# Self-moving measuring arm for car bodies

**Who needs it, and why**
- Measuring rooms at car makers scan bodies and doors by hand. It is slow, and results depend on the operator.
- They want a floor-standing, motor-driven jointed arm that carries a laser line scanner over and into a body.
- We build it as a catalogue machine: 20 a year.

**What it must do**
- Seven driven axes; it works all round itself, with no blind sector.
- Reach: scanner front at least 1.9 m from the vertical turning axis.
- Wrist and scanner pass a 300 x 300 mm opening.
- Payload 1 kg; every axis at least 40°/s.
- Measured points repeat within 0.1 mm anywhere in reach.
- On a stop or power cut it holds its pose (ISO 10218-1), and restarts there without a reference run.

**What it must fit**
- Concrete floor, M12 anchors. Base and turning shoulder stay within 500 mm of the turning axis, floor cable aside.
- At most 120 kg, lifted by a workshop crane.
- Our cabinet: 48 V, 1,760 W for the drives, plus 24 V, through one 25 mm cable.
- Scanner: 100 x 60 x 54 mm, with a 16 mm socket and set screw. It comes off and goes back without a new calibration.
- Indoors, 15 to 30 °C, grinding dust in the air.
- Wear parts are changed on site within a shift.

**Money and means**
- Target cost €60,000 each, without scanner and cabinet; one-off tooling at most €15,000 in all.
- We have a fitting shop, a measuring room and a general machine shop. Outside firms do castings, sheet metal, welding, grinding, gear cutting, mouldings, 3D printing, composites, electronics and painting.

**Design reasoning**

## What the brief asks of the joints

1. **Link lengths.** Two links of 870 mm and a hand whose scanner ends 366 mm past the last hinge give 2,106 mm from the shoulder hinge. That hinge stands 40 mm forward of the turning axis, so the reach is about 2.15 m.

2. **Loads.** The worst case is the arm level with 1 kg at the tip; for the upper-arm swivel, the forearm then lies sideways. I estimate 346 N m at the shoulder hinge (J2), 117 at the upper-arm swivel (J3) and 103 at the elbow (J4), to be confirmed by weighing. For accuracy, 0.1 mm at 2.1 m is 48 µrad.

## One arm carries, another measures

3. **Two arms, one inside the other.** A single powered arm with good encoders loses. Its Ø115/109 carbon tube (I = 1.66 x 10⁶ mm⁴, E taken as 70 GPa) bends 225,000 x 546 / (70,000 x 1.66 x 10⁶) = 1.1 mrad under the mean moment, or 1.7 mm at the tip. A table could correct the steady part, but not swing or reducer wind-up. A standard robot watched by an optical tracker loses sight of the scanner inside a body. So a motor-driven exoskeleton carries a passive seven-joint arm, and only the passive arm's encoders measure.

4. **Soft mounts.** Rigid mounts would force the exoskeleton's sag into the inner arm. Instead, three pairs of 12 mm foam pads join them, at the outer ends of upper arm and forearm and at the nose. In pure shear a pair gives 0.35 MPa x 1,299 mm² / 12 mm = 38 N/mm, and about 37 N m/rad in twist, which leads the joint round. The inner housings have 4 mm of room in the tube fittings; I estimate about 1 mm of sag there. A springy 4 mm pin on the turret leads the first joint.

5. **Measuring joints.** Seven similar cartridges each hold two preloaded 20 x 32 bearings, a 30 mm glass disc and two read heads half a turn apart, whose mean cancels eccentricity. At the heads' 11.5 mm radius, 48 µrad is only 0.55 µm, so the disc's repeatable error must be mapped at calibration.

6. **Inner links.** The two long ones are carbon tubes, Ø50 x 2. A 464 mm aluminium tube would grow 23 x 10⁻⁶ x 464 x 15 = 0.16 mm over the temperature range. The slim necks and the two longer-link cranks are C45 steel, three times as stiff as aluminium. This steel (518 mm) and the mostly aluminium rest (2 x 126 mm of plugs and sockets at the tubes' ends, 312 mm from wrist to scanner) still grow 15 x (12 x 518 + 23 x 564) x 10⁻⁶ = 0.29 mm, nearly three times the limit. The joint boards need temperature sensors to correct it; the model has none yet.

## Moving it without a bulky shoulder or wrist

7. **Drives.** Torque before losses is motor x gearing; the rated value also respects the reducer.

| Axis | Needs, N m | Motor x gearing | Rated |
|---|---|---|---|
| J1 | about 170, to swing an estimated 55 kg m² up to 45°/s in 0.25 s | 1.27 x 2 x 160 = 406 | 240 |
| J2 | 346 | 2.4 x 2.5 x 160 = 960 | 400 |
| J3 | 117 | 46 x 72/24 = 138 | 130 |
| J4 | 103 | 0.5 x 3 x 160 = 240 | 137 |
| J5 | about 18.6, taking 7 kg at 0.215 m and 1 kg at 0.395 m | 6 x 89/21 = 25 | 20 |
| J6 | about 14, the same masses at 0.16 and 0.34 m | 0.5 x 100 = 50 | 24 |
| J7 | 0.5, 1 kg 50 mm off axis | 0.6 x 88/22 = 2.4 | 2 |

8. **Belts at J1, J2 and J4.** Without its belt step J2 would have 384 N m before losses, and a strain wave gear does not return the 90% needed. A 3:1 step would slow it to 3,000 x 6 / 480 = 37.5°/s. The belt also lets the motor lie back across the shoulder drum, so the turning shoulder stays within about 440 mm.

9. **The wrist motor is in line.** A belt stage would put a motor beside the hinge. A frameless motor with a 10 mm stack sits behind the reducer instead, and the hand measures 259 x 208 mm over its caps.

10. **Bearings and tubes.** At J2, J4 and J6 the reducer's crossed roller bearing works with a ball bearing opposite. The J3 pair stands 46 mm apart: at most 346 / 0.046 = 7.5 kN each. J5 has 103 / 0.062 = 1.7 kN. Both need confirming against the supplier's ratings. The outer tube sees 346,000 / 28,800 = 12 MPa. Steel tubes of that size would add 3.6 kg each and about 64 N m at J2, which passes the reducer's 402 N m.

## A base that does not tilt the measurement

11. **Separate load paths.** Four columns carry the robot. A Ø50 post rises through the J1 reducer's 52 mm bore and carries the measuring arm, apart from the drives. Eight of the twelve M12 anchors stand beside the columns and take their load into the floor before it bends the plate under the post. I estimate 3 µrad of tilt, or 6 µm at the tip, with tight anchors.

## Stopping, holding and restarting

12. **Brakes.** At J2, J4 and J6 they sit on the reducer's input, so a broken belt drops nothing. They hold 6 x 160 = 960, 2 x 160 = 320 and 0.5 x 100 = 50 N m. J1, J3 and J5 have brakes in their motors, and so has J7: without one, 1 kg held 50 mm off axis would turn the scanner with 0.5 N m as soon as the power is cut. Its 0.02 N m brake holds 0.02 x 25 x 88/22 = 2 N m. It makes the gearmotor 36 mm longer, which still leaves about 10 mm free behind it in the hand, and its 0.05 kg at about 0.12 m adds only 0.06 N m at J5. On the motor's shaft, the brakes of J3 and J5 must hold at least 117 / 300 = 0.39 and 18.6 / 212 = 0.09 N m, which the supplier has to confirm.

13. **Stops.** A fixed stop would cost J1 part of its circle. The turret's lug swings a toggle 16° to either side instead, which allows ±180°. J7 needs no full circle, but without a stop a runaway drive would wind up the scanner's leads. So a pin in its ring gear meets one in the motor plate at 173° either way, 3° past the controller's limit. Multi-turn absolute encoders need neither battery nor reference run.

14. **Cables.** Flat leads climb the post and wind like a clock spring at J1. A 7.5 mm trunk then runs between the two arms and loops at each hinge. The measuring leads run through the swivels' hollow shafts. Pleated bands keep dust out of the hinge slots.

## Making twenty a year

The tooling limit rules out moulds for more than twenty different covers, and patterns for castings.

- **Frames:** 6061 plate, milled; dowel holes under load are reamed through both pieces.
- **Housings, spindles, plugs:** turned; bearing seats of the measuring shafts are ground.
- **Gears:** hobbed; J3 and J5 case-hardened.
- **Stop toggle, lever and rings:** laser-cut wear plate.
- **Circuit boards:** FR4, assembled outside.
- **Covers:** sintered PA12, generally 3 mm thick, painted. The shoulder cover is parted at 385 mm height to fit the chamber.
- **Bought:** reducers, motors, servo drives, brakes, belts, bearings, carbon tubes, bands.

## Assembly and service

1. Build the seven cartridges on the bench.
2. Fit columns, post and electronics to the base plate; lower the deck with the J1 drive over the post.
3. Add turret, shoulder drive, first measuring joints and J3 swivel.
4. Bond the outer tube, slide in the inner link, screw it to its crank, fit the mount.
5. Repeat through elbow, forearm and wrist; add hand and nose.
6. Connect cables, test brakes and limits, fit covers and scanner, calibrate.

A 6 mm shim slides out from under the post so that a new J1 belt can pass; calibration follows. The J2 and J4 belts come off only with the brake, so the arm must be propped first. With the upper covers off, four M8 threads in the turret floor take eye bolts.

## Check against the brief

| Target | Verdict |
|---|---|
| Seven axes, all round | Met: J1 ±180° |
| Reach 1.9 m | Met: 2.15 m |
| 300 x 300 opening | Met with the wrist straight: 259 x 208 mm |
| 1 kg payload | To be tested; the estimated loads are within the rated torques, J5's by only 7% |
| 40°/s | Met: slowest axes 45°/s |
| 0.1 mm repeatability | To be tested; missed near some poses, see below, and over the temperature range until corrected |
| Holds its pose | J2, J4, J6, J7 met; J1, J3, J5 to be tested; ISO 10218-1 still to be assessed |
| Restart without reference run | Met |
| 500 mm radius | Met: 440 mm |
| 120 kg | To be weighed; a sum of the pieces gives about 102 kg, over the 94 kg budget but within the limit |
| 48 V, 1,760 W | 48 V met; power to be tested: the motors' shaft ratings add up to 1,760 W before losses, so not all can run at full load at once, and the controller must cap their sum |
| M12 floor, 25 mm cable, scanner socket | Met: 13.5 mm holes, 25 mm cable, 16 mm spigot |
| Scanner back in place | To be tested: shoulder, dowel and flat locate it |
| Dust, 15 to 30 °C | Dust to be tested; heat missed by the 0.29 mm growth until sensors correct it |
| Wear parts within a shift | To be tested |
| €60,000; €15,000 tooling | Not costed; served by milled plate, sintered covers and bought drives |

**Still open.** With the upper arm upright, or elbow or wrist straight, the inner joints cannot follow a sideways sag; I estimate up to 0.13 mm unread, so scans keep 10° off these poses. To reach 0.1 mm there too, the mount pads must be softer before release, so that the sag bends the inner arm less. How soft has to be worked out and measured near these poses, since the pads also carry that arm and turn its joints. J5 has only about 7% of torque in hand, J3 11% and J2 16%. As the masses are estimates, the hand must be weighed before release, and J5 needs a stronger gearmotor if its load passes 20 N m. The model does not contain the softer mount pads yet.

design.py (build123d, millimetres) builds the pieces and their assembly, and ends with product, the parts list, where each made piece names the folder of its shop programs. Its other words: bodies: what moves as one, the first standing still; joins: how the copies of a body hold; joints: a tree, each at 0 in the pose drawn; stops: copies that meet at the end of a range; loops: pins that close a linkage; couples: gears, screws, belts and cables; followers: pushed along until they touch; cables: drawn only; order: each copy with the way it comes from, and how far; show: about six seconds of the product at work; stands: false if it is held, hung or bolted down; mounted: what a wall, door or bench holds; pushed: stays until it is moved on; slings: cloth or cord fast to two bodies; yearly: how many are made in a year; spec: the ratings, loads, sizes and flows of such a product; drives: what moves each axis; tools: tool points with their payload; tolerances: datums, sizes and fits that matter, by piece. Part 1 of 5:

FILE: design.py
"""Seven-axis robot measuring arm: a passive measuring arm inside a motor-driven exoskeleton."""
from contextlib import contextmanager
from functools import cache
from math import acos, asin, atan2, cos, degrees, hypot, pi, radians, sin, sqrt, tan

from build123d import *


# ---- Skeleton. A link's frame lies on its hinge: z along the link, x toward its tube, -y the drive side.
SHOULDER_Z, SHOULDER_OFFSET, OFFSET = 463, 40, 55
UPPER_ARM, FOREARM, HAND = 870, 870, 375
LEAN, ELBOW_FOLD, WRIST_FOLD = 31.5, 73, 13.5
ELBOW_RANGE, WRIST_RANGE = (-28, 130), (-25, 120)  # from straight; hump and heel end the way back
TUBE_D, TUBE_BORE, INNER_D, INNER_BORE = 115, 109, 50, 46
BOND, RETAIN, SLIP, CLOSE, TIGHT, K5 = 0.1, 0.05, 0.06, 0.03, 0.07, 0.01  # on diameter: epoxy, retaining compound, sliding pilot, close pilot, press fit, ground bearing seat
PIN_TIGHT = 0.03  # the hole that holds a dowel is reamed so much under size, the smallest half as much

WALL = 3
PLATE = (360, 325, 25)
BASE_FOOT, BASE_RIM, BASE_Z, SEAM_Z = 201, 281, 33, 328
BULGE_X, BULGE_Y, BULGE_Z = 234, (174, 228), 316
HOOD, HOOD_Z, HOOD_BLEND = [(-25, -245), (0, -293), (124, -293), (152, -225)], 264, 3
BOSS_AT, BOSS_R, BOSS_Y, BOSS_TIP, MAIN_CABLE = (168, 60), 20, -203, (176, 4), 25
RECESS_Z, BASE_TAB, TAB, BASE_OPEN = 130, (45, 14), 6, (345, 312)
DRUM = [(-250, 224, 0, 32), (-246, 229, 0, 32), (-116, 256, 12, 14), (-108, 264, 12, 12), (108, 264, 12, 12), (116, 256, 12, 14), (170, 244, 12, 16), (175, 239, 12, 16)]  # y, radius, drop of its centre, slant of the back
FLARE = [(279, 331), (310, 392), (400, 475)]  # the drum draws in to the seam
DRUM_SLOT, FAR_CAP_Y = 85, 245
CHEEK_Z = 385  # a seam between cheeks and skirts, so that each fits the sintering chamber
FAN_R, FAN_Y, FAN_TILT, FAN_HALF, FAN_APEX = 213, -325, 9, 78, 88
ELBOW_R, ELBOW_Y, ELBOW_SLOT, HUMP_X, HUMP_Z = 126, 100, 66, 150, (-3, 104)
CUFF_R, CUFF_END, UPPER_CUFF, FORE_CUFF = 63, 260, (-213, -40, 112), (-162, -50, 62)  # cuffs: from, to, cut back round the hinge
TEARDROP_Y, TEARDROP_TIP, TEARDROP_HEEL = -195, 17, (-16, 58, 24)
WRIST_R, WRIST_Y, WRIST_SLOT, WRIST_BLEND, SLEEVE_R, SLEEVE_END = 73, 76, 50, 12, (80, 72.5), 196
CAPS = dict(shoulder=(112, 110, 90), shoulder_far=(113, 112, 8), elbow=(72, 69.5, 80), elbow_far=(66, 65, 7), wrist=(56, 50, 100), wrist_far=(56, 55.5, 7))  # radius at foot and top, height
BARB, BARB_LENGTH, BARB_BEAM, SLEEVE_SNAP = 0.7, 10, 40, 71.5
COLLAR_END, COLLAR_SCREWS, SADDLE_R, SADDLE_ANGLES = 255, (60, 120), 224, (-9, 29)
SHOULDER_OPEN, ELBOW_OPEN, WRIST_OPEN, CLOTH = (-112, 123), (78, 335), (84, 338), 1.5  # where the bands end
SHOULDER_PLEATS, ELBOW_PLEATS, WRIST_PLEATS, HEEL_PLEATS = (214, 240, 227), (108, 121, 113), (62, 69.5, 63), (90, 117, 108)  # radius of valleys, crests and ends
GUIDE, CUFF_SADDLE = 2.5, (111, 184)
NOSE_D, NOSE_Z, STEM_D, SCANNER = 63, (186, 280), 20, (100, 60, 54)

# ---- Bought drive units
PITCH = {2: 0.4, 2.5: 0.45, 3: 0.5, 4: 0.7, 5: 0.8, 6: 1, 8: 1.25, 12: 1.75}
CLEAR = {2: 2.4, 2.5: 2.9, 3: 3.4, 4: 4.5, 5: 5.5, 6: 6.6, 8: 9, 12: 13.5}
COARSE = {3: 3.6, 5: 5.8}  # ISO 273 coarse, for holes far apart in a sintered piece
HEAD = {2: 3.8, 2.5: 4.5, 3: 5.5, 4: 7, 5: 8.5, 6: 10, 8: 13, 12: 18}
COUNTERBORE = {3: 6.5, 4: 8, 5: 9.5, 6: 11, 8: 15, 12: 20}


class Sizes:
    def __init__(self, **sizes):
        self.__dict__.update(sizes)


# Hollow strain wave units: flange, body, output and input faces
WAVE45 = Sizes(od=195, flange=16, pcd=180, n=18, m=6, body=160, depth=44, out_z=32, length=85, bore=52, shaft=62, out_d=134, recess=80, out_pcd=100, out_n=12, out_m=8, in_d=70, in_pcd=61, in_m=4, grams=(6800, 2000, 860), name="45, 160 to 1, 402 N m, bore 52")
WAVE32 = Sizes(od=147, flange=11, pcd=132, n=12, m=5, body=115, depth=32.5, out_z=25, length=65.5, bore=36, shaft=44, out_d=97, recess=52, out_pcd=72, out_n=12, out_m=5, in_d=54, in_pcd=45, in_m=4, grams=(3060, 900, 400), name="32, 160 to 1, 137 N m, bore 36")
WAVE17 = Sizes(od=84, flange=7, pcd=74, n=12, m=3, body=64, depth=28.5, out_z=20, length=56.5, bore=19, shaft=24, out_d=54, recess=32, out_pcd=40, out_n=12, out_m=3, in_d=32, in_pcd=25.5, in_m=3, grams=(680, 200, 120), name="17, 100 to 1, 24 N m, bore 19")
# Motors: across, length, pilot, bolt circle, shaft and how far it stands out
ABSOLUTE = "battery-less multi-turn absolute encoder"
MOTOR1 = Sizes(d=60, square=True, length=125, pilot=50, pcd=70, m=5, shaft=14, out=36, key=0, grams=1600, name=f"brushless servo motor 48 V 400 W, 1.27 N m, 3000 rpm, with 24 V brake and {ABSOLUTE}")
MOTOR2 = Sizes(d=80, square=True, length=135, pilot=70, pcd=90, m=6, shaft=14, out=36, key=0, grams=2500, name=f"brushless servo motor 48 V 750 W, 2.4 N m, 3000 rpm, with {ABSOLUTE}")
MOTOR3 = Sizes(d=64, square=False, length=150, pilot=40, pcd=52, m=5, shaft=14, out=33, key=5, grams=2100, name=f"brushless servo gearmotor 48 V 200 W, planetary 100 to 1, 46 N m, 3.2 kN radial, shaft with a 10 mm pilot end, with 24 V brake and {ABSOLUTE}")
MOTOR4 = Sizes(d=52, square=False, length=100, pilot=28, pcd=40, m=4, shaft=8, out=44, key=0, grams=820, name=f"brushless servo motor 48 V 250 W, 0.5 N m, 4800 rpm, with {ABSOLUTE}")
MOTOR5 = Sizes(d=36, square=False, length=86, pilot=24, pcd=30, m=3, shaft=8, out=23, key=2, grams=480, name=f"brushless servo gearmotor 48 V 60 W, planetary 50 to 1, 6 N m, shaft with a 4 mm pilot end, with 24 V brake and {ABSOLUTE}")
MOTOR7 = Sizes(d=22, square=False, length=114, pilot=12, pcd=17, m=2, shaft=6, out=23, key=2, grams=210, name=f"brushless servo gearmotor 48 V 20 W, planetary 25 to 1, 0.6 N m, with 24 V brake of 0.02 N m on the motor's shaft and {ABSOLUTE}")
RECESS_DEEP, OUTPUT_PINS = 3, (120, 6)  # each output has a centring recess; the size 45 also a circle of two dowels, and their size
OUTPUT_PIN_ANGLE, PIN_SLOT = 15, 1
OUTRIGGER = (10, 14, 10)  # needle bearing HK 1010, on the free end of the J3 pinion's shaft
PILOT_BUSH = (4, 5.5, 4)  # wrapped bush ISO 3547, on that of the J5 pinion
# Belt stages: tooth pitch, width, teeth of motor pulley, reducer pulley and belt; lift of the motor's face off the reducer's seat
BELT1 = Sizes(pitch=5, width=15, small=25, large=50, teeth=100, wave=WAVE45, motor=MOTOR1, angle=0, lift=84, way=1, plate=8)
BELT2 = Sizes(pitch=5, width=15, small=20, large=50, teeth=95, wave=WAVE45, motor=MOTOR2, angle=90, lift=37, way=-1, plate=6)
BELT4 = Sizes(pitch=3, width=9, small=20, large=60, teeth=131, wave=WAVE32, motor=MOTOR4, angle=28, lift=10, way=-1, plate=5)
BELT_SLACK, BELT_TAKE_UP = 5, 2  # how far a motor slides in and out
BRAKE2 = Sizes(d=87, length=42.3, flange=6, disc=6, pcd=72, m=4, bore=14, hub=24, hub_length=18, grams=(1080, 80), name="spring-applied holding brake 24 V 20 W, 6 N m, with steel friction flange, for a 14 mm shaft with a flat")
BRAKE4 = Sizes(d=66, length=36.8, flange=5, disc=5, pcd=56, m=4, bore=10, hub=18, hub_length=15, grams=(480, 40), name="spring-applied holding brake 24 V 13 W, 2 N m, with steel friction flange, for a 10 mm shaft with a flat")
BRAKE6 = Sizes(d=46, length=27, flange=2, disc=4, pcd=40, m=3, bore=6, hub=10.5, hub_length=8, grams=(201, 13), name="spring-applied holding brake 24 V 6 W, 0.5 N m, with steel friction flange, for a 6 mm shaft with a flat")
AIR_GAP = 0.2  # the stroke of a brake's armature
DRIVE, DRIVE_HOLES = (55, 46, 15), [(-23, -18), (23, 18)]
MINI_DRIVE, MINI_HOLES = (46, 18, 36), [(-19, 0), (19, 0)]
DRIVE_SOCKET, SOCKET_STEP, SOCKET_ROW, MINI_STEP = (8, 12), 12, 8, 10
# A P-clip on a post grips the trunk between each hinge's loop and its plug
TRUNK_CLIP = Sizes(bore=7.5, wall=2, wide=8, tab=1, reach=10, high=6, short=12, long=40)
FLOOR_CLIP, FLOOR_CLIP_TURN, HUB_CLIP, ELBOW_CLIP, HAND_CLIP_ANGLE, HAND_CLIP_Z = (-52, -114), 25, (-10, 62), (-55, 22), 162, 24

# ---- Base and turret frame
ANCHORS, DOWELS, COLUMN_AT, COLUMN_D, COLUMN_SPIGOT, COLUMN_ANCHOR = (320, 285), [(-160, 0), (160, 100)], 95, 45, (24, 4), 35
DECK_Z, DECK, FLOOR = 273, 20, 20
FLOOR_Z = DECK_Z + WAVE45.out_z
POST_BORE, POST_WINDOWS, FOOT_D, FOOT_PCD, FOOT_HIGH, FOOT_FLOOR, FOOT_PIN, SHIM = 34, (90, 341), 100, 82, 18, 10, 6, 6
POST_JOINT = Sizes(pcd=41.5, n=6, m=4, sunk=4.5, pin=3, bore=28)  # the screws that draw the post down on its foot
POST_SEATS, POST_PLUG, WINDOW_D, WINDOW_BORE = (49, 42), 15, 24, 20  # the post's turned foot and bored top
EARTH_AT, BASE_COUPLING_AT = (135, 30), (-10, 66)
INLET = Sizes(x=BOSS_AT[0], y=-62, flange=42, foot=30, thick=10, bore=30, holes=32, barrel=34, plug=41, length=72, screws=(-14, 2))  # the floor cable's connector
POWER_BOARD, POWER_AT, POWER_HOLES, STANDOFF = (70, 130), (-108, 0), (60, 120), 10
POWER_PLUGS = dict(supply=(0, -52, 14), base=(-17, -12, 14), shoulder=(0, -12, 14), arm=(17, -12, 14), bus=(16, 50, 5), control=(0, 22, 10), base_control=(-18, 10, 10), arm_control=(18, 10, 10))  # place on the board, height
BRAKE_WAY, WRIST_WAY, WAY_D, BUSH_D = (55, 92), 47.5, 7, 9  # holes for leads, and their nylon bushes
DRIVE1_AT, DRIVE2_AT, FLOOR_BORE, FLOOR_WINDOWS = (0, -110), (-40, -150), 66, [(-163, 0, 44, 130), (128, 0, 36, 170)]
SKIRT_SCREWS = [(112, -185), (150, -110), (150, 110), (-10, 185), (-70, 185), (-190, 110), (-190, -110), (-140, -200)]
SKIRT_OPEN, SKIRT_RIB, LIFTING = (-125, 102, -244, 160), 12, [(x, y) for x in (-100, 60) for y in (-165, 110)]
TRAY_R, TRAY_FLOOR, TRAY_HIGH, TRAY_SCREWS, SPIRAL, LOOP_CLAMP_AT, LOOP_CLAMP_HOLES = 100, 1.5, 11, (40, 140, 225), (46, 84), (28, -118), [(-12, 0), (12, 0)]
UPRIGHT_Y, UPRIGHT, UPRIGHT_FOOT, IDLER_Y, IDLER = -222, 20, 70, 135, 15
UPRIGHT_PINS, UPRIGHT_PIN = (-36, 36), 8
UPRIGHT_SCREWS, FAN_SCREWS, FAN_PCD, FAR_SCREWS = (-54, -18, 18, 54), (30, 150, 210, 330), 192, 110
SPIDER_Y, SPIDER, SPIDER_POSTS = -307, 10, (10, 170, 270)
HUB_Y, HUB_PLATE, HUB_BEARING, TRUNNION_PCD = 100, 15, (60, 78, 10), 76
HUB_R, HUB_REAR = 62, 111  # the hub drive plate's two flanks, which land on the shoulder's buffers

# ---- End stops, each one to four degrees past the controller's limit
LUG_R, LUG_D, TOGGLE = 111, 16, Sizes(at=(172, 0), length=62, hub=12, tip=6, thick=12, swing=16, pivot=10, pin=12, sleeve=20, pin_at=38)
BUFFER, BUFFER_AT = (30, 25), 103
ELBOW_STOP = Sizes(r=86, m=8, spacer=(20, 25), sleeve=22, screw=35, limits=ELBOW_RANGE, wave=WAVE32)
WRIST_STOP = Sizes(r=50, m=6, spacer=(12, 18), sleeve=14, screw=25, limits=WRIST_RANGE, wave=WAVE17)
LEVER = Sizes(at=75, pivot=16, hub=14, nose=51, tail=54, tip=6, thick=12, room=11.5, step=90, pin=12, sleeve=32, pin_at=40)  # J3, from the swivel's axis
OVERRUN, SLEEVE_TIGHT, SLEEVE_SQUEEZE = 1, 0.4, 0.3
STOP_GROUND = 11.5  # toggle and lever are ground to this from their plate, so that their screws never clamp them
HAND_STOP = Sizes(r=36, lug=5, pin=4, at=172.83)  # J7: a dowel in the ring gear meets one in the motor plate

# ---- Swivels: bearing, gear case from .. to, housing, ring gear and pinion
SWIVEL3 = Sizes(x=SHOULDER_OFFSET, bearing=(100, 125, 13), rear=95, floor=6, face=129, span=57, od=141, flange=(164, 13), pcd=152, m=6, bore=70, gear_pcd=86, gear_m=5, gear_n=10, module=1.5, teeth=72, pinion=24, width=20, motor=MOTOR3, angle=60, half=HUB_Y, side=(-54, -18, 18, 54), side_m=8, side_z=112, pin=10, pin_depth=15, pins=(-36, 36), idler_pins=(-36, 0), way=96, plug=60, ring=5, lug=(58, 10), stop_at=171, gear_screw=35)
SWIVEL5 = Sizes(x=OFFSET, bearing=(80, 100, 10), rear=92, floor=5, face=116, span=70, od=110, flange=(132, 8), pcd=123, m=4, bore=63, gear_pcd=73, gear_m=4, gear_n=6, module=1, teeth=89, pinion=21, width=12, motor=MOTOR5, angle=60, half=73, side=(-27, -9, 9, 27), side_m=5, side_z=101, pin=6, pin_depth=10, pins=(-18, 18), idler_pins=(-18, 4), way=82, plug=45, ring=3, lug=(46.5, 5), stop=(5, 24), stop_at=173.3, gear_screw=25)
SWIVEL7 = Sizes(x=OFFSET, bearing=(50, 65, 7), rear=52, face=64, span=78, od=80, pcd=73, m=3, bore=38, gear_pcd=44, gear_m=3, gear_n=4, module=1, teeth=88, pinion=22, width=10, motor=MOTOR7, angle=0, half=64, side=(-9, 9), side_m=4, side_z=58, pin=5, pin_depth=6, pins=(-17, 17), idler_pins=(-17, 17))
LIP, PILOT, BACKLASH, GEAR_HUB, MINI_Y, SPINDLE_COLLAR, HAND_MOTOR_PLATE = 4, 2, 0.08, 10, 52, 3, 6
SWIVEL_PRELOAD = 0.03  # the spindles of J3 and J5 are faced so much shorter than their bearings and spacer
LINER = Sizes(od=60, bore=56.4, length=108, foot=3, lid=99, screws=[(-31, 44), (31, -44)], way=24, slot=8)  # leads the trunk through a swivel
DRIVE3_AT = (-28, -74)

# ---- Elbow and wrist frames
FITTING_FACE, FITTING_FLATS, FITTING_HEAD, FITTING_PLUG, FITTING_BORE = -70, 40, 60, 40, 54
YOKE_Y, YOKE, WRIST_YOKE, YOKE_HALF, YOKE_SPIGOT = 38, 10, 6, 27, 2
YOKE_SCREWS, YOKE_PINS, YOKE_PIN, YOKE_PIN_DEPTH = [(x, z) for x in (-19, 19) for z in (-79, -101)], [(-19, -90), (19, -90)], 8, 10
CUFF_SCREW_Z, CUFF_SCREW_ANGLE, HARNESS_X, HARNESS_HOLE, FITTING_WEB = -120, 40, 43, 15, 44
IDLER_BEARING, SIDE_PLATE, HAND_PLATE = (30, 42, 7), 10, 8
ELBOW_DRIVES = [(22, 55), (-34, 57)]  # in the sector that the idler yoke never sweeps
ELBOW_SPIDER = Sizes(r=65, angles=(75, 195, 285), post=55, thick=8, ear=5)
ELBOW_WAY = (45, 70)
TEARDROP_PCD, TEARDROP_SCREWS, ELBOW_FAR_PCD, HAND_PCD, SHELL_SCREWS = 126, (105, 225, 315), 108, 96, (45, 165, 285)
CAN = Sizes(flange=86, pcd=78, od=70, stator=34, wall=57, end=63)  # the wrist motor's housing
FRAMELESS = Sizes(od=60, stack=10, length=19, gap=43, bore=33)

# ---- Measuring arm
FLOAT = 4  # room round it, where it rides on its mounts
CARTRIDGE = Sizes(od=44, body=46, length=43, shoulder=29, bearing=(20, 32, 7), span=32, preload=0.01, seal=(22, 28, 4), hinge_spigot=11, swivel_spigot=24, collar=5, bore=12.5, thread=17, nut=(28, 5), disc_z=38, disc=(15, 30), pcd=38, head_r=11.5, key=4, key_play=0.04, key_r=18.5)
BOARD_SCREWS, BOARD_PINS, BOARD_PIN, BOARD_FLAT = 60, (120, 240), 2, 19
COVER = Sizes(high=3.6, wall=1.2, room=(15, 35.6), window=(9.2, 5.4), boss=3.6)  # over a joint board
GUIDE_BUSH, GROMMET, COUPLING, LEAD_CLIP, CLIP_LANE = (10, 12, 15), (5.5, 6), (20, 7, 4), (15, 7, 4), 4.5
NOSE_CARTRIDGE_Z, FIRST_TURN, BOARD_WINDOW = 172, 180, (46, 18)
SWIVEL_Z, HINGE_Y = -83, -19  # where the cartridges' first bearings lie, from the hinge
SOCKET_HALF, SOCKET_BACK, SOCKET_Z, SOCKET_KEY_Z, KEY_SPOT = 26, 23.5, (-54, -28), -46, 12
CRANKS = dict(shoulder=(SHOULDER_OFFSET, 90, 20), elbow=(OFFSET, 48, 11), wrist=(OFFSET, 45, 11))  # offset and height of the link's seat, thickness of the arm
CRANK_HALF, CRANK_HIGH, CRANK_HUB, CRANK_SUNK = 18, 20, 24, 4.5
LINK = Sizes(bore=14, room=12, screws=(17, 14), pins=22, pin=3, way=10)  # the face joint between a crank and its link
NECK, HAND_TUBE = Sizes(od=32, bore=25, foot=18, shoulder=190, end=31, length=210), Sizes(od=30, slim=26, slim_length=32)
MOUNT = Sizes(od=70, plate=2, pad=12, arc=150, pcd=62, notch=9)
DRIVER = Sizes(x=-106, thick=12, foot=44, high=60, screws=(-16, 16), pin=100)  # turns the measuring arm's first axis with the turret
NOSE_JOINT = Sizes(od=80, pcd=72, bore=57, collar=6, flange=4, sleeve=52, key_z=15)
PLUG_LENGTH, PLUG_FLANGE, PLUG_NECK, BOARD, JOINT_BOARD, BUS_PLUG = 22, 3, (32, 32), 1.6, (43.4, 12.3), 11

LOW, HIGH = (Align.CENTER, Align.CENTER, Align.MIN), (Align.CENTER, Align.CENTER, Align.MAX)
CENTRE = [(0, 0)]


# ================================================================ Sketches and features that many pieces share
def polar(r, angle, at=(0, 0)):
    return at[0] + r * cos(radians(angle)), at[1] + r * sin(radians(angle))


def circle_of(pcd, n, start=0, at=(0, 0)):
    return [polar(pcd / 2, start + 360 * k / n, at) for k in range(n)]


def corners(x, y, at=(0, 0)):
    return [(at[0] + i * x / 2, at[1] + j * y / 2) for i, j in ((1, 1), (-1, 1), (-1, -1), (1, -1))]


def outline(circles, plane=Plane.XY):
    """The taut line round circles (x, y, radius), taken anticlockwise."""
    ways = [degrees(atan2(b[1] - a[1], b[0] - a[0]) - acos((a[2] - b[2]) / hypot(b[0] - a[0], b[1] - a[1]))) for a, b in zip(circles, circles[1:] + circles[:1])]
    with BuildSketch(plane) as shape:
        with BuildLine():
            for k, (x, y, r) in enumerate(circles):
                start, sweep, after = ways[k - 1], (ways[k] - ways[k - 1]) % 360, circles[(k + 1) % len(circles)]
                if r:
                    ThreePointArc(*[polar(r, start + sweep * part, (x, y)) for part in (0, 0.5, 1)])
                Line(polar(r, ways[k], (x, y)), polar(after[2], ways[k], after))
        make_face()
    return shape.sketch


def polygon(points, plane=Plane.XY):
    with BuildSketch(plane) as shape:
        with BuildLine():
            Polyline(*points, close=True)
        make_face()
    return shape.sketch


def section(points, lead_in=0.5):
    """Half the section of a turned piece from (diameter, z) corners, anticlockwise; outer corners get a lead-in chamfer."""
    spots, edge = [Vector(d / 2, z) for d, z in points], []
    for before, here, after in zip(spots[-1:] + spots, spots, spots[1:] + spots[:1]):
        back, on = before - here, after - here
        size = min(lead_in, back.length / 4, on.length / 4)
        if here.X and size >= 0.25 and abs(back.dot(on)) < 1e-6 and on.cross(back).Z > 0:
            edge += [here + back.normalized() * size, here + on.normalized() * size]
        else:
            edge.append(here)
    return polygon([(p.X, p.Y) for p in edge], Plane.XZ)


def ring(bore, outside, z0, z1):
    return [(bore, z0), (outside, z0), (outside, z1), (bore, z1)]


def holes(points, d, z, depth, plane=Plane.XY):
    """Holes that enter at z on the plane and run against its normal."""
    with Locations([plane.location * Pos(x, y, z) for x, y in points]):
        Cylinder(d / 2, depth, align=HIGH, mode=Mode.SUBTRACT)


def blind(points, d, z, depth, plane=Plane.XY):
    """Holes that end in the drill's point."""
    holes(points, d, z, depth, plane)
    with Locations([plane.location * Pos(x, y, z - depth) for x, y in points]):
        Cone(0, d / 2, 0.3 * d, align=HIGH, mode=Mode.SUBTRACT)


def tapped(points, m, z, depth, plane=Plane.XY):
    """Blind threads, drilled three pitches deeper."""
    holes(points, round(m - PITCH[m] + 0.01, 1), z, depth + 3 * PITCH[m], plane)
    holes(points, m, z, depth, plane)


def counterbored(points, m, z, depth, sunk, plane=Plane.XY):
    holes(points, CLEAR[m], z, depth, plane)
    holes(points, COUNTERBORE[m], z, sunk, plane)


def countersunk(points, m, z, depth, plane=Plane.XY):
    holes(points, CLEAR[m], z, depth, plane)
    with Locations([plane.location * Pos(x, y, z) for x, y in points]):
        Cone(m / 2, 1.12 * m, 0.62 * m, align=HIGH, mode=Mode.SUBTRACT)
        Cylinder(1.12 * m, 1, align=LOW, mode=Mode.SUBTRACT)


def seat(d, z, depth, at=(0, 0), plane=Plane.XY):
    """A bored seat with its lead-in."""
    holes([at], d, z, depth, plane)
    with Locations(plane.location * Pos(*at, z)):
        Cone(d / 2, d / 2 + 0.5, 0.5, align=HIGH, mode=Mode.SUBTRACT)


def radial(angle):
    """The plane whose normal points outward from the z axis at this angle; its y is z."""
    return Plane((0, 0, 0), (*polar(1, angle + 90), 0), (*polar(1, angle), 0))


def across(y, x=0, z=0):
    """The plane at y, seen from the drive side: its x is x, its y is z."""
    return Plane((x, y, z), (1, 0, 0), (0, -1, 0))


def belt_centres(b):
    r1, r2, length = b.large * b.pitch / (2 * pi), b.small * b.pitch / (2 * pi), b.teeth * b.pitch
    c = length / 3
    for _ in range(20):
        a = asin((r1 - r2) / c)
        c = (length - r1 * (pi + 2 * a) - r2 * (pi - 2 * a)) / (2 * cos(a))
    return c


def motor_at(b):
    return polar(belt_centres(b), b.angle)


def pinion_at(s):
    return polar(s.module * (s.teeth + s.pinion) / 2, s.angle)


def motor_holes(motor, at=(0, 0)):
    return circle_of(motor.pcd, 4, 45, at)


def slots(b):
    """The motor plate's slots, from the motor's axis, x along the belt."""
    return [(-44, -14), (-44, 14)] if b is BELT4 else corners(44, b.motor.d + 26)


def slot_screws(b):
    return shifted(turned_by(slots(b), b.angle), motor_at(b))


def swivel_motor_screws(s):
    """Three of the gearmotor's four holes, from its axis with x outward; the fourth lies under the ring gear."""
    return [polar(s.motor.pcd / 2, angle) for angle in (-90, 0, 90)]


def turned_by(points, angle):
    return [polar(hypot(x, y), degrees(atan2(y, x)) + angle) for x, y in points]


def shifted(points, at):
    return [(x + at[0], y + at[1]) for x, y in points]


BUFFERS = [(side * BUFFER_AT - SHOULDER_OFFSET, -HUB_Y - HUB_PLATE / 2) for side in (-1, 1)]
SPIDER_EDGE = [(*polar(FAN_PCD / 2, angle), 8) for angle in SPIDER_POSTS]
SPIDER_EDGE.insert(1, (0, 0, BRAKE2.d / 2 + 2))
ELBOW_SPIDER_POSTS = [polar(ELBOW_SPIDER.r, angle) for angle in ELBOW_SPIDER.angles]
ELBOW_SPIDER_EDGE = [(*post, ELBOW_SPIDER.ear) for post in ELBOW_SPIDER_POSTS] + [(0, 0, BRAKE4.d / 2 + 1)]


# ================================================================ Shells, covers and caps
def snap_collar(foot, plane):
    """The collar that a cap of this radius snaps on: six barbs, each on a beam that a slot sets free."""
    d = 2 * foot - 4.6 - 2 * BARB
    arc, crest = degrees(2 * BARB_LENGTH / d), d + 2 * BARB + 0.4
    with BuildPart() as collar:
        revolve(section(ring(d - 3.4, d, -0.5, 4.2), 0), Axis.Z)
        for angle in range(30, 360, 60):
            revolve(Rot(0, 0, angle - arc / 2) * section([(d - 1, 2.2), (d, 2.2), (crest, 2.6), (crest, 2.8), (d, 4.2), (d - 1, 4.2)], 0), Axis.Z, arc)
        with PolarLocations(d / 2 - 5, 6, 30):
            Box(12, BARB_BEAM, 1.2, align=LOW, mode=Mode.SUBTRACT)
    return plane.location * collar.part


def cap(name):
    foot, top, high = CAPS[name]
    d, edge = 2 * foot - 4, min(3, high / 4)
    with BuildPart() as lid:
        revolve(section([(d - 0.2, 0), (2 * foot, 0), (2 * foot, 4.6), (2 * top, high), (0, high), (0, high - 2.4), (2 * top - 5, high - 2.4), (d, 4.4), (d, 2.3), (d - 0.2 - 2 * BARB, 1.9), (d - 0.2 - 2 * BARB, 1)], 0), Axis.Z)
        fillet(lid.edges().filter_by(GeomType.CIRCLE).sort_by(Axis.Z)[-1], edge)
        with Locations((0, -foot, 0)):  # a notch to prise it off
            Box(8, 8, 1, align=LOW, mode=Mode.SUBTRACT)
        for angle in (0, 45, 90, 135) if top > 100 else ():  # ribs
            with Locations(Pos(0, 0, high - 2) * Rot(0, 0, angle)):
                Box(2 * top - 20, 2, 4.5, align=HIGH)
    return lid.part


def make_shoulder_cap():
    return cap("shoulder")


def make_shoulder_flat_cap():
    return cap("shoulder_far")


def make_elbow_cap():
    return cap("elbow")


def make_elbow_flat_cap():
    return cap("elbow_far")


def make_wrist_cap():
    return cap("wrist")


def make_wrist_flat_cap():
    return cap("wrist_far")


def part_of(whole, x=(-999, 999), y=(-999, 999), z=(-999, 999)):
    """What lies between the seams."""
    with BuildPart() as piece:
        add(whole)
        with Locations((x[0], y[0], z[0])):
            Box(x[1] - x[0], y[1] - y[0], z[1] - z[0], align=Align.MIN, mode=Mode.INTERSECT)
    return piece.part


def ledge(form, radii, angle, side, half, at=(0, 0)):
    """A web inside a shell, at an angle from the link's z toward its x; a band's end hooks on it."""
    ends = [polar(r, 90 - angle, at) for r in radii]
    with BuildPart() as web:
        extrude(polygon(ends + [polar(WALL, -angle if side > 0 else 180 - angle, p) for p in ends[::-1]], across(0)), half, both=True)
        add(form, mode=Mode.INTERSECT)
    return web.part


def guides(pleats, reach, angles, gap, half, at=(0, 0), form=None):
    """Two tracks about a hinge, gap from its middle, that carry the edges of its bands."""
    top = pleats[0] - CLOTH - 0.5
    edge = [(gap, top - GUIDE), (half + GUIDE, top - GUIDE), (half + GUIDE, reach), (half, reach), (half, top), (gap, top)]
    with BuildPart() as tracks:
        for side in (1, -1):
            revolve(Pos(at[0], 0, at[1]) * Rot(0, angles[0], 0) * polygon([(side * y, r) for y, r in edge], Plane.YZ), Axis((at[0], 0, at[1]), (0, 1, 0)), angles[1] - angles[0])
        if form:
            add(form, mode=Mode.INTERSECT)
    return tracks.part


def base_form(wall):
    """Cone, rear bulge and hood; with a wall, the room inside them."""
    x, low = BULGE_X - wall, BASE_Z + wall
    plans = [outline([(60, -y, 0), (x - 10 + wall, 10 - wall - y, 10 - wall), (x - 110 + wall, y - 110 + wall, 110 - wall), (60, y, 0)], Plane.XY.offset(z)) for y, z in ((BULGE_Y[0] - wall, low), (BULGE_Y[1] - wall, BULGE_Z - wall))]
    with BuildPart() as form:
        revolve(polygon([(0, low), (BASE_FOOT - wall, low), (BASE_RIM - wall, SEAM_Z - 9), (BASE_RIM - wall, SEAM_Z - 3), (BASE_RIM - 2 - wall, SEAM_Z + wall), (0, SEAM_Z + wall)], Plane.XZ), Axis.Z)
        loft(plans, ruled=True)
        hood = [(hx + side * wall, hy + wall) for (hx, hy), side in zip(HOOD, (1, 1, -1, -1))]
        brow = extrude(polygon(hood, Plane.XY.offset(HOOD_Z + wall)), BULGE_Z - 2 - HOOD_Z - 2 * wall, dir=(0, 0, 1), mode=Mode.PRIVATE)
        add(brow if wall else brow.fillet(HOOD_BLEND, brow.edges()))
    return form.part


def boss_rib():
    """The cable's boss runs up, narrowing, into the leaning wall."""
    with BuildPart() as rib:
        extrude(outline([(*BOSS_AT, BOSS_R - HOOD_BLEND), (BOSS_AT[0], *BOSS_TIP)], across(BOSS_Y + 1)), -BOSS_Y - BULGE_Y[0], dir=(0, 1, 0))
        fillet(rib.faces().sort_by(Axis.Y)[0].edges(), HOOD_BLEND)
        add(base_form(WALL / 2), mode=Mode.SUBTRACT)
    return rib.part


@cache
def base_shell():
    recesses, foot = [(-COLUMN_AT, RECESS_Z), (COLUMN_AT, RECESS_Z)], COLUMN_AT + COLUMN_D / 2
    with BuildPart() as shell:
        add(base_form(0))
        add(base_form(WALL), mode=Mode.SUBTRACT)
        extrude(polygon(corners(*BASE_OPEN, (7, 0)), Plane.XY.offset(BASE_Z)), WALL, dir=(0, 0, 1), mode=Mode.SUBTRACT)  # the rest of its floor keeps fingers out
        with BuildSketch(across(BOSS_Y)):  # the cable's boss
            with Locations(BOSS_AT):
                Circle(BOSS_R)
                Rectangle(2 * BOSS_R, BOSS_AT[1] - BASE_Z - 1, align=(Align.CENTER, Align.MAX))
        extrude(amount=BOSS_Y + BULGE_Y[0] - 6)
        fillet(shell.faces().filter_by_position(Axis.Y, BOSS_Y, BOSS_Y).filter_by(Axis.Y).edges(), HOOD_BLEND)
        add(boss_rib())
        slot = MAIN_CABLE / 2 + 0.2  # open below, so that the cable comes away with its plug
        extrude(outline([(*BOSS_AT, slot), (BOSS_AT[0], PLATE[2], slot)], across(BOSS_Y)), -BOSS_Y - BASE_OPEN[1] / 2 + 1, dir=(0, 1, 0), mode=Mode.SUBTRACT)
        with BuildSketch(Plane.YZ.offset(foot)):  # screw wells in the end face
            with Locations(recesses):
                Circle(13)
        extrude(amount=BULGE_X - foot - 2.5)
        holes(recesses, 20, BULGE_X + 1, BULGE_X - foot - 3, Plane.YZ)
        holes(recesses, CLEAR[5], foot + 4, 4, Plane.YZ)
        tabs = [(side * BASE_TAB[0], BASE_TAB[1]) for side in (1, -1)]  # under the overhang, onto the plate's front edge
        for y, z in tabs:
            extrude(outline([(y, z, 10), (y + 10, BASE_Z + 1, 0), (y - 10, BASE_Z + 1, 0)], Plane.YZ.offset(-PLATE[0] / 2)), TAB, dir=(-1, 0, 0))
        holes(tabs, CLEAR[5], -PLATE[0] / 2, TAB, Plane.YZ)
    return shell.part


def make_base_shell_near():
    return part_of(base_shell(), y=(-400, -0.15))


def make_base_shell_far():
    return part_of(base_shell(), y=(0.15, 400))


def drum_side(y, r, drop, slant):
    at, low = (-SHOULDER_OFFSET, SHOULDER_Z - drop), SEAM_Z - 10
    back = polar(r, slant, at)
    with BuildSketch(across(y)) as shape:
        with BuildLine():
            ThreePointArc(back, polar(r, 90 + slant / 2, at), polar(r, 180, at))
            Polyline(polar(r, 180, at), (at[0] - r, low), (back[0] + (back[1] - low) * tan(radians(slant)), low), back)
        make_face()
    return shape.sketch


@cache
def turret_form(wall):
    """The shoulder drum on its skirt; with a wall, the room inside."""
    rows = [(y + (wall if y < -200 else -wall if y > 150 else 0), r - wall, drop, slant) for y, r, drop, slant in DRUM]
    if wall:  # the lips of the slot turn in
        y, r, drop, slant = rows[3]
        rows[4:4] = [(side * (DRUM_SLOT + step), r - depth, drop, slant) for side, step, depth in ((-1, 4, 0), (-1, 2, 12), (1, 2, 12), (1, 4, 0))]
    flare = [(r - 1.2 * wall, z) for r, z in FLARE]
    (r0, z0), top, far = FLARE[0], SHOULDER_Z + 300, CAPS["shoulder_far"][0] + 4 - wall
    with BuildPart() as form:
        loft([drum_side(*row) for row in rows], ruled=True)
        with BuildSketch(Plane((-SHOULDER_OFFSET, 0, SHOULDER_Z))):  # the far side rises to its cap
            with BuildLine():
                ThreePointArc((SADDLE_R - wall, DRUM[-1][0] - 1 - wall), (166 - wall, 203 - wall), (far, FAR_CAP_Y - wall))
                Polyline((far, FAR_CAP_Y - wall), (0, FAR_CAP_Y - wall), (0, 160), (SADDLE_R - wall, 160), (SADDLE_R - wall, DRUM[-1][0] - 1 - wall))
            make_face()
        revolve(axis=Axis((-SHOULDER_OFFSET, 0, SHOULDER_Z), (0, 1, 0)))
        with BuildSketch(Plane.XZ):
            with BuildLine():
                ThreePointArc((flare[0][0], z0 + wall + 1), flare[1], flare[2])
                Polyline(flare[2], (flare[2][0], top), (0, top), (0, z0 + wall + 1), (flare[0][0], z0 + wall + 1))
            make_face()
        revolve(axis=Axis.Z, mode=Mode.INTERSECT)
        revolve(polygon([(0, z0 + wall), (r0 + 1 - wall, z0 + wall), (r0 + 1 - wall, z0 + 8 - wall / 2), (r0 - 35, z0 + 18 - wall), (0, z0 + 18 - wall)], Plane.XZ), Axis.Z)
    return form.part


def fan_side(wall, y):
    """The fan cover's outline about the shoulder axis."""
    r, mid = FAN_R - wall, 90 + FAN_TILT
    ends = [polar(r, mid + side * (FAN_HALF - wall / 3)) for side in (-1, 1)]
    with BuildSketch(across(y)) as shape:
        with BuildLine():
            ThreePointArc(ends[0], polar(r, mid), ends[1])
            Polyline(ends[1], polar(wall - FAN_APEX, mid), ends[0])
        make_face()
        fillet(shape.vertices().sort_by(Axis.Y)[1:], 8 - wall)
        Circle(CAPS["shoulder"][0] - wall)
    return shape.sketch


def skirt_ribs():
    """A pair of ribs from each pad out to the rim."""
    with BuildPart() as ribs:
        for x, y in SKIRT_SCREWS:
            start, end = hypot(x, y) - 3, FLARE[0][0] - 2
            for side in (1, -1):
                rib = turned_by(corners(end - start, WALL, ((start + end) / 2, 8 * side)), degrees(atan2(y, x)))
                extrude(polygon(rib, Plane.XY.offset(FLARE[0][1] + 1)), SKIRT_RIB + WALL - 1, dir=(0, 0, 1))
        add(turret_form(WALL / 2), mode=Mode.INTERSECT)
    return ribs.part


@cache
def turret_shell():
    axis, face, deck = (-SHOULDER_OFFSET, SHOULDER_Z), DRUM[0][0], FLARE[0][1]
    near, far = [polar(FAN_PCD / 2, a, axis) for a in FAN_SCREWS], circle_of(FAR_SCREWS, 3, 90, (-axis[0], axis[1]))
    far_face = Plane((0, FAR_CAP_Y, 0), (-1, 0, 0), (0, 1, 0))
    with BuildPart() as shell:
        add(outside := turret_form(0))
        add(turret_form(WALL), mode=Mode.SUBTRACT)
        for side, low, r in ((-1, CHEEK_Z - 8, 70), (1, deck + 9, 0)):  # the slot; its front end is round
            extrude(outline([(r - DRUM_SLOT, low + r, r), (DRUM_SLOT - r, low + r, r), (DRUM_SLOT, 800, 0), (-DRUM_SLOT, 800, 0)], Plane.YZ), 400, dir=(side, 0, 0), mode=Mode.SUBTRACT)
        with BuildSketch(Plane.XY.offset(deck + WALL + 0.5)):  # the rim ends blunt in the slot
            Circle(FLARE[0][0] - 5)
            with Locations((SADDLE_R, 0)):
                Rectangle(100, 2 * DRUM_SLOT, align=(Align.MIN, Align.CENTER), mode=Mode.INTERSECT)
        extrude(amount=6, mode=Mode.SUBTRACT)
        x0, x1, y0, y1 = SKIRT_OPEN
        opening = [(x0 + 10, y0), (x1 - 40, y0), (x1, y0 + 55), (x1, y1), (x0, y1), (x0, y0 + 25)]
        for way_through in (opening, corners(BUFFER[0] + 26, BUFFER[0] + 6, (BUFFERS[0][0] + 10, BUFFERS[0][1]))):
            extrude(polygon(way_through, Plane.XY.offset(deck - 1)), 6, dir=(0, 0, 1), mode=Mode.SUBTRACT)
        with Locations([(x, y, FLOOR_Z + FLOOR) for x, y in SKIRT_SCREWS]):  # pads and posts
            Cylinder(8, deck + 1 - FLOOR_Z - FLOOR, align=LOW)
        add(skirt_ribs())
        holes(SKIRT_SCREWS, COARSE[5], deck + WALL, 12)
        with BuildSketch(across(face - 1)):  # way for reducer, brake posts and motor
            with Locations(axis):
                Circle(FAN_PCD / 2 - 10)
                with Locations([polar(FAN_PCD / 2 - 6, a) for a in SPIDER_POSTS]):
                    Circle(14)
                with Locations((0, belt_centres(BELT2) - 14)):
                    RectangleRounded(132, 126, 6)
        extrude(amount=-WALL - 2, mode=Mode.SUBTRACT)
        extrude(outline([(x, z, r + 2) for x, z, r in SPIDER_EDGE], across(face - 1, *axis)), WALL + 2, dir=(0, 1, 0), mode=Mode.SUBTRACT)  # it passes over the brake, which stays on
        with Locations([across(UPRIGHT_Y - UPRIGHT, *p) for p in near]):
            Cylinder(7, UPRIGHT_Y - UPRIGHT - face - 1, align=LOW)
        holes(near, CLEAR[5], 0, 10, across(face))
        with Locations([far_face.location * Pos(*p, -1) for p in far]):
            Cylinder(10, FAR_CAP_Y - 1 - IDLER_Y - IDLER, align=HIGH)
        holes(far, CLEAR[5], 0, FAR_CAP_Y - IDLER_Y, far_face)
        holes(far, 14, 0, FAR_CAP_Y - IDLER_Y - IDLER - 5, far_face)
        add(part_of(snap_collar(CAPS["shoulder_far"][0], Plane((axis[0], FAR_CAP_Y, axis[1]), (-1, 0, 0), (0, 1, 0))), z=(CHEEK_Z + 0.3, 800)))
        for angle, side, reach in zip(SHOULDER_OPEN, (-1, 1), (300, SADDLE_R + 14)):
            add(ledge(outside, (SADDLE_R - 4, reach), angle, side, DRUM_SLOT - 1, axis))
        with Locations((polar(SADDLE_R, 90 - SHOULDER_OPEN[1], axis)[0], 0, deck + WALL)):  # the collar dips in here as the rear buffer gives
            Box(40, 60, 20, align=LOW, mode=Mode.SUBTRACT)
        add(guides(SHOULDER_PLEATS, 400, SHOULDER_OPEN, DRUM_SLOT - 8, DRUM_SLOT, axis, turret_form(WALL / 2)))
    return shell.part


def make_cheek_near():
    return part_of(turret_shell(), y=(-400, 0), z=(CHEEK_Z + 0.3, 800))


def make_cheek_far():
    return part_of(turret_shell(), y=(0, 400), z=(CHEEK_Z + 0.3, 800))


def make_skirt_front():
    return part_of(turret_shell(), x=(-400, -SHOULDER_OFFSET - 0.15), z=(300, CHEEK_Z - 0.1))


def make_skirt_rear():
    return part_of(turret_shell(), x=(-SHOULDER_OFFSET + 0.15, 400), z=(300, CHEEK_Z - 0.1))


def drive_cover(side, y0, y1, cap_name, screws, m):
    """An open tray with a collar for its cap, and feet for hidden screws."""
    with BuildPart() as cover:
        extrude(side(0, y0), y0 - y1, dir=(0, -1, 0))
        fillet(cover.faces().sort_by(Axis.Y)[0].edges(), 3)
        extrude(side(WALL, y0), y0 - y1 - WALL, dir=(0, -1, 0), mode=Mode.SUBTRACT)
        add(snap_collar(CAPS[cap_name][0], across(y1)))
        holes(CENTRE, 2 * CAPS[cap_name][0] - 8 - 2 * BARB, 0, WALL + 1, across(y1))
        for foot in screws:
            extrude(outline(foot, across(y0)), WALL, dir=(0, -1, 0))
        holes([foot[0][:2] for foot in screws], CLEAR[m], WALL, WALL, across(y0))
    return cover.part


def make_fan_cover():
    feet = [[(*polar(FAN_PCD / 2, a), 7), (*polar(reach - 8.5, a), 7)] for a, reach in zip(FAN_SCREWS, (FAN_R, FAN_R, CAPS["shoulder"][0], CAPS["shoulder"][0]))]
    return drive_cover(fan_side, DRUM[0][0], FAN_Y, "shoulder", feet, 5)


def teardrop_side(wall, y):
    return outline([(0, 0, CAPS["elbow"][0] + 3.5 - wall), (*motor_at(BELT4), TEARDROP_TIP - wall), (*TEARDROP_HEEL[:2], TEARDROP_HEEL[2] - wall)], across(y))


def make_teardrop_cover():
    feet = [[(*polar(TEARDROP_PCD / 2, a), 4.5), (*polar(reach, a), 4.5)] for a, reach in zip(TEARDROP_SCREWS, (78, 69.5, 69.5))]
    return drive_cover(teardrop_side, -ELBOW_Y, TEARDROP_Y, "elbow", feet, 3)


def elbow_form(wall):
    """Drum, hump and flared cuff; with a wall, the room inside."""
    r, top, back, front = ELBOW_R - wall, HUMP_X - wall, HUMP_Z[0] + wall, HUMP_Z[1] - wall
    flare = [(CUFF_R + 1 - wall, 212), (68 - wall, 167), (76 - wall, 139 - wall / 2), (93 - wall, 117 - wall)]
    bore = TUBE_D / 2 + 1
    with BuildPart() as form:
        with BuildSketch(across(ELBOW_Y - wall)) as side:
            with BuildLine():
                Polyline(polar(r, 78), (top, front), (top, back))
                ThreePointArc((top, back), (124 - wall, -24 + wall / 2), polar(r, -30))
                ThreePointArc(polar(r, -30), polar(r, 200), polar(r, 78))
            make_face()
            fillet(side.vertices().sort_by(Axis.X)[-2:], 6 - wall)
        extrude(amount=2 * (ELBOW_Y - wall))
        if not wall:
            fillet(form.faces().filter_by(Axis.Y).edges(), 3)
        with BuildSketch(across(0, OFFSET)):
            with BuildLine():
                Spline(*flare)
                cuff = [(0, CUFF_END + 1), (bore, CUFF_END + 1), (bore, CUFF_END - 12)] if wall else [(0, CUFF_END), (CUFF_R - 1, CUFF_END), (CUFF_R, CUFF_END - 1)]
                Polyline(flare[-1], (94 - wall, 108 - wall), (94 - wall, 80), (0, 80), *cuff, flare[0])
            make_face()
        revolve(axis=Axis((OFFSET, 0, 0), (0, 0, 1)))
    return form.part


def sector(r, angles, half):
    """A slice about a hinge, between two angles from the link's z toward its x."""
    a, b = (90 - angle for angle in angles)
    with BuildPart() as cake:
        with BuildSketch(across(0)):
            with BuildLine():
                ThreePointArc(polar(r, a), polar(r, (a + b) / 2), polar(r, b))
                Polyline(polar(r, b), (0, 0), polar(r, a))
            make_face()
        extrude(amount=half, both=True)
    return cake.part


@cache
def elbow_shell():
    near, far = [polar(TEARDROP_PCD / 2, a) for a in TEARDROP_SCREWS], [polar(ELBOW_FAR_PCD / 2, a) for a in SHELL_SCREWS]
    plate, far_face = SWIVEL5.half + SIDE_PLATE, Plane((0, ELBOW_Y, 0), (-1, 0, 0), (0, 1, 0))
    with BuildPart() as shell:
        add(outside := elbow_form(0))
        add(elbow_form(WALL), mode=Mode.SUBTRACT)
        add(sector(HUMP_X - 5, ELBOW_OPEN, ELBOW_SLOT), mode=Mode.SUBTRACT)
        for angle, side in zip(ELBOW_OPEN, (-1, 1)):
            add(ledge(outside, (ELBOW_PLEATS[0], HUMP_X + 10), angle, side, ELBOW_SLOT))
        add(guides(ELBOW_PLEATS, HUMP_X + 10, ELBOW_OPEN, ELBOW_SLOT - 7, ELBOW_SLOT, form=elbow_form(WALL / 2)))
        with Locations([across(-plate, *p) for p in near]):  # posts onto the side plates
            Cylinder(4.5, ELBOW_Y - plate - 1, align=LOW)
        with Locations([across(plate, *p) for p in far]):
            Cylinder(7, ELBOW_Y - plate - 1, align=HIGH)
        extrude(outline([(0, 0, WAVE32.body / 2 + 0.5), (*motor_at(BELT4), TEARDROP_TIP - WALL)], across(-ELBOW_Y - 1)), WALL + 2, dir=(0, 1, 0), mode=Mode.SUBTRACT)
        extrude(outline([(x, z, r + 1) for x, z, r in ELBOW_SPIDER_EDGE], across(-ELBOW_Y - 1)), WALL + 2, dir=(0, 1, 0), mode=Mode.SUBTRACT)  # it passes over the brake
        holes([ELBOW_WAY], WAY_D, 0, WALL, across(-ELBOW_Y))
        holes(near, CLEAR[3], 0, ELBOW_Y - plate, across(-ELBOW_Y))
        add(snap_collar(CAPS["elbow_far"][0], far_face))
        holes(CENTRE, 80, 1, WALL + 2, far_face)
        holes([(-x, z) for x, z in far], CLEAR[4], 0, ELBOW_Y - plate, far_face)
    return shell.part


def make_elbow_shell_near():
    return part_of(elbow_shell(), y=(-200, -0.1))


def make_elbow_shell_far():
    return part_of(elbow_shell(), y=(0.1, 200))


def cuff(start, end, clear, far, saddle=None):
    """A cuff round a tube's end, cut back round the hinge; its two screws are on the far side."""
    with BuildPart() as sleeve:
        with Locations((OFFSET, 0, 0)):
            add(revolve(section(ring(TUBE_D + 0.2, 2 * CUFF_R, start, end), 1), Axis.Z, mode=Mode.PRIVATE))
        if saddle:  # closes the slot between the ends of the bands
            add(saddle)
            holes([(OFFSET, 0)], TUBE_D + 0.2, 0, -start)
        for r, y0, y1 in clear:
            holes(CENTRE, 2 * r, 0, y1 - y0, across(y0))
        for angle in (CUFF_SCREW_ANGLE, 180 - CUFF_SCREW_ANGLE):
            countersunk([(0, CUFF_SCREW_Z)], 4, CUFF_R - 0.5, 8, Plane(Pos(OFFSET, 0, 0) * radial(far * angle).location))
    return sleeve.part


@cache
def upper_cuff():
    return cuff(*UPPER_CUFF[:2], [(UPPER_CUFF[2], -70, 70)], 1, sector(UPPER_CUFF[2] + GUIDE, CUFF_SADDLE, ELBOW_SLOT - 1))


@cache
def forearm_cuff():
    return cuff(*FORE_CUFF[:2], [(FORE_CUFF[2], -70, 70), (WRIST_R + 2, -70, 1 - YOKE_Y), (WRIST_R + 2, YOKE_Y - 1, 70)], -1)


def make_upper_cuff_outer():
    return part_of(upper_cuff(), x=(OFFSET + 0.2, 200))


def make_upper_cuff_inner():
    return part_of(upper_cuff(), x=(-200, OFFSET - 0.2))


def make_forearm_cuff_outer():
    return part_of(forearm_cuff(), x=(OFFSET + 0.2, 200))


def make_forearm_cuff_inner():
    return part_of(forearm_cuff(), x=(-200, OFFSET - 0.2))

def hand_form(wall):
    """Wrist drum and hand sleeve, blended into each other; with a wall, the room inside."""
    root, tip = (r - wall for r in SLEEVE_R)
    with BuildPart() as form:
        with BuildSketch(across(0, OFFSET)):
            with BuildLine():
                ThreePointArc((root, 86), (tip + 2.8, 138), (tip, SLEEVE_END + wall))
                Polyline((tip, SLEEVE_END + wall), (0, SLEEVE_END + wall), (0, -30 - wall), (root, -30 - wall), (root, 86))
            make_face()
        revolve(axis=Axis((OFFSET, 0, 0), (0, 0, 1)))
        extrude(outline([(0, 0, WRIST_R - wall), (OFFSET + 18, -22, 12 - wall), (OFFSET + 10, 58, 12 - wall)], across(0)), WRIST_Y + 40, both=True)
        if not wall:
            fillet(form.edges(Select.NEW).filter_by_position(Axis.Z, 50, 100), WRIST_BLEND)
        Box(400, 2 * (WRIST_Y - wall), 500, mode=Mode.INTERSECT)
    return form.part


@cache
def hand_shell():
    screws, plate = [polar(HAND_PCD / 2, a) for a in SHELL_SCREWS], SWIVEL7.half + HAND_PLATE
    with BuildPart() as shell:
        add(hand_form(0))
        add(hand_form(WALL), mode=Mode.SUBTRACT)
        with BuildSketch(across(0)):  # the heel is cut back for the forearm
            with BuildLine():
                Spline((60, -44), (84, -15), (117, 3), (140, 12))
                Polyline((140, 12), (140, -80), (60, -80), (60, -44))
            make_face()
        extrude(amount=WRIST_Y + 1, both=True, mode=Mode.SUBTRACT)
        add(sector(100, WRIST_OPEN, WRIST_SLOT), mode=Mode.SUBTRACT)
        add(sector(95, (100, 170), WRIST_Y - 11), mode=Mode.SUBTRACT)
        for angle, side, radii in zip(WRIST_OPEN, (-1, 1), ((104, 140), (59, WRIST_R))):
            add(ledge(hand_form(WALL / 2), radii, angle, side, WRIST_SLOT))
        add(guides(WRIST_PLEATS, WRIST_R - WALL / 2, (171, WRIST_OPEN[1] + 2), WRIST_SLOT - 1, WRIST_SLOT + 4.5))
        with Locations((OFFSET, 0, SLEEVE_END)):  # a lip for the sleeve end's barbs
            add(revolve(section(ring(2 * (SLEEVE_SNAP - BARB) - 4.2, 2 * SLEEVE_R[1] - WALL, -1.9, 0)), Axis.Z, mode=Mode.PRIVATE))
        for side, name, way in ((-1, "wrist", CAN.flange + 1), (1, "wrist_far", 60)):
            face = Plane((0, side * WRIST_Y, 0), (-side, 0, 0), (0, side, 0))
            spots = [(-side * x, z) for x, z in screws]
            with Locations([face.location * Pos(*p, -1) for p in spots]):  # pads onto the side plates
                Cylinder(4.2, WRIST_Y - plate - 1, align=HIGH)
            add(snap_collar(CAPS[name][0], face))
            holes(CENTRE, way, 1, WALL + 2, face)
            holes(spots, CLEAR[3], 0, WRIST_Y - plate, face)
        extrude(outline([(0, WRIST_WAY, WAY_D / 2), (0, WRIST_WAY - 8, WAY_D / 2)], across(-WRIST_Y)), WALL, dir=(0, 1, 0), mode=Mode.SUBTRACT)
    return shell.part


def make_hand_shell_far():
    return part_of(hand_shell(), y=(-200, -0.1))


def make_hand_shell_near():
    return part_of(hand_shell(), y=(0.1, 200))


def make_sleeve_end():
    d, inner = 2 * SLEEVE_R[1], 2 * SLEEVE_SNAP - 11
    with BuildPart() as end:
        revolve(section([(inner, 0), (d - 4, 0), (d - 4, 3), (d - 12, 6), (NOSE_D + 2 * FLOAT, 6), (NOSE_D + 2 * FLOAT, 3), (inner, 3)], 0), Axis.Z)
        add(snap_collar(SLEEVE_SNAP, Plane((0, 0, 0), (1, 0, 0), (0, 0, -1))))
    return end.part


def make_collar():
    """The dark collar of the upper arm, on a saddle that carries the ends of the bands."""
    s, bore = SWIVEL3, TUBE_D + 2
    end = s.face + s.span + LIP + 1
    with BuildPart() as collar:
        add(sector(SADDLE_R + 4, SADDLE_ANGLES, DRUM_SLOT - 2))
        holes(CENTRE, 2 * SADDLE_R, 0, 2 * DRUM_SLOT, across(-DRUM_SLOT))
        with Locations((s.x, 0, 0)):
            add(revolve(section([(s.od + 0.3, s.face + 20), (s.od + 7, s.face + 20), (s.od + 7, end + 3), (bore + 16, end + 7), (bore + 6, COLLAR_END), (bore, COLLAR_END), (bore, end), (s.od + 0.3, end)], 0), Axis.Z, mode=Mode.PRIVATE))
        holes([(s.x, 0)], bore, COLLAR_END, 100)
        holes([(s.x, 0)], s.od + 0.3, end, 60)
        for side in COLLAR_SCREWS:
            holes([(0, s.face + s.span / 2)], CLEAR[4], s.od / 2 + 5, 6, Plane(Pos(s.x, 0, 0) * radial(side).location))
    return collar.part


def band(radii, angles, half, pleats, flap=None, skirt=None):
    legs = 2 * pleats
    folds = [(radii[k % 2 if k % legs else 2], 90 - angles[0] - (angles[1] - angles[0]) * k / legs) for k in range(legs + 1)]
    with BuildPart() as cloth:
        extrude(polygon([polar(r, a) for r, a in folds] + [polar(r - CLOTH, a) for r, a in folds[::-1]], across(0)), half, both=True)
        for y in (half, CLOTH - half) if skirt else ():  # side walls, down to that radius
            extrude(polygon([polar(max(r, radii[2]), a) for r, a in folds] + [polar(skirt, a) for _, a in folds[::-2]], across(y)), CLOTH, dir=(0, -1, 0))
        if flap:
            extrude(polygon(flap, across(0)), 20, both=True)
    return cloth.part


def outer_band(radii, start, fold, cuff_end, half, pleats, skirt=None):
    """Its flap hooks on the end of the outer cuff."""
    z = cuff_end + CLOTH / 2
    end, x = degrees(acos(z / radii[2])), sqrt(radii[2] ** 2 - z ** 2) - CLOTH
    flap = corners(OFFSET + CUFF_R - x, CLOTH, ((OFFSET + CUFF_R + x) / 2, z))
    return band(radii, (start, end + fold), half, pleats, turned_by(flap, -fold), skirt)


def inner_band(radii, end, fold, clear, half, pleats):
    """Its flap hooks in the hollow of the inner cuff."""
    start, tip = (180 + degrees(asin((r - OFFSET) / clear)) + fold for r in (CUFF_R + 0.2, TUBE_D / 2 + 0.8))
    flap = [polar(r, 90 - angle) for r, angle in ((clear, tip), (clear, start + 0.3), (clear - CLOTH, start + 0.3), (clear - CLOTH, tip))]
    return band(radii, (start, end), half, pleats, flap)


def make_shoulder_band_front():
    return band(SHOULDER_PLEATS, (SHOULDER_OPEN[0], SADDLE_ANGLES[0] - LEAN), DRUM_SLOT - 1.2, 16)


def make_shoulder_band_rear():
    return band(SHOULDER_PLEATS, (SADDLE_ANGLES[1] - LEAN, SHOULDER_OPEN[1]), DRUM_SLOT - 1.2, 24)


def make_elbow_band_outer():
    return outer_band(ELBOW_PLEATS, ELBOW_OPEN[0], ELBOW_FOLD, UPPER_CUFF[1], ELBOW_SLOT - 1, 12)


def make_elbow_band_inner():
    return inner_band(ELBOW_PLEATS, ELBOW_OPEN[1], ELBOW_FOLD, UPPER_CUFF[2], ELBOW_SLOT - 1, 15)


def make_wrist_band_inner():
    return inner_band(WRIST_PLEATS, WRIST_OPEN[1], WRIST_FOLD, FORE_CUFF[2], WRIST_SLOT + 3.5, 11)


def make_wrist_band_outer():
    return outer_band(HEEL_PLEATS, WRIST_OPEN[0], WRIST_FOLD, FORE_CUFF[1], 42, 6, 72)  # six even pleats, for the whole fold


def turned(points, lead_in=0.5):
    with BuildPart() as blank:
        revolve(section(points, lead_in), Axis.Z)
    return blank.part


def flipped(points):
    return [(-x, y) for x, y in points]


COLUMNS = corners(2 * COLUMN_AT, 2 * COLUMN_AT)
COLUMN_ANCHORS = [(x + side * COLUMN_ANCHOR, y) for x, y in COLUMNS for side in (1, -1)]
INLET_SCREWS, INLET_HIGH = [(INLET.x + x, -INLET.y - INLET.thick / 2) for x in INLET.screws], BOSS_AT[1] - PLATE[2]
POST_SCREWS, POST_PIN = circle_of(POST_JOINT.pcd, POST_JOINT.n), polar(POST_JOINT.pcd / 2, 90)
COLUMN_LENGTH, COLUMN_THREAD = DECK_Z - DECK - PLATE[2], 28
FLANK = 180 - degrees(acos((TOGGLE.hub - TOGGLE.tip) / TOGGLE.length)) - TOGGLE.swing  # where the swung toggle's side faces
TOGGLE_PINS = [polar(TOGGLE.pin_at, side * (FLANK + 90), polar(TOGGLE.hub + TOGGLE.sleeve / 2, side * FLANK, TOGGLE.at)) for side in (1, -1)]
UNDER = Plane((0, 0, 0), (1, 0, 0), (0, 0, -1))  # the underside of a piece; its y is -y


def make_base_plate():
    t = PLATE[2]
    with BuildPart() as plate:
        extrude(outline([(x, y, 6) for x, y in corners(PLATE[0] - 12, PLATE[1] - 12)]), t, dir=(0, 0, 1))
        holes(corners(*ANCHORS), CLEAR[12], t, t)  # M12 floor bolts
        holes(COLUMN_ANCHORS, CLEAR[12], t, t)  # two more beside each column take its load straight into the floor, past the measuring post
        holes(DOWELS, 10, t, t)  # ISO 2338 dowels in the floor
        counterbored(COLUMNS, 12, 0, t, 13, UNDER)
        holes(COLUMNS, COLUMN_SPIGOT[0], t, COLUMN_SPIGOT[1] + 0.5)
        holes(circle_of(FOOT_PCD, 2), FOOT_PIN, t, t)
        tapped(circle_of(FOOT_PCD, 4, 45), 8, t, 16)
        counterbored(INLET_SCREWS, 5, 0, t, 13, UNDER)
        tapped([EARTH_AT], 5, t, 12)
        tapped([(side * BASE_TAB[0], BASE_TAB[1]) for side in (1, -1)], 5, PLATE[0] / 2, 12, radial(180))
        tapped(corners(*POWER_HOLES, POWER_AT) + shifted(DRIVE_HOLES, DRIVE1_AT), 3, t, 8)
    return plate.part


def make_inlet_bracket():
    """Holds the socket that the floor cable plugs into."""
    half, t = INLET.flange / 2, INLET.thick
    with BuildPart() as bracket:
        with BuildSketch() as shape:
            RectangleRounded(INLET.flange, INLET.flange, 2)
            with Locations((-half, 0)):
                Rectangle(INLET.foot, INLET_HIGH, align=(Align.MIN, Align.MAX))
            fillet(shape.vertices().sort_by_distance((INLET.foot - half, -half, 0))[0], 4)
        extrude(amount=t)
        holes(CENTRE, INLET.bore, t, t)
        holes(corners(INLET.holes, INLET.holes), 3, t, t)
        tapped([(x, t / 2) for x in INLET.screws], 5, 0, 10, across(-INLET_HIGH))
    return bracket.part
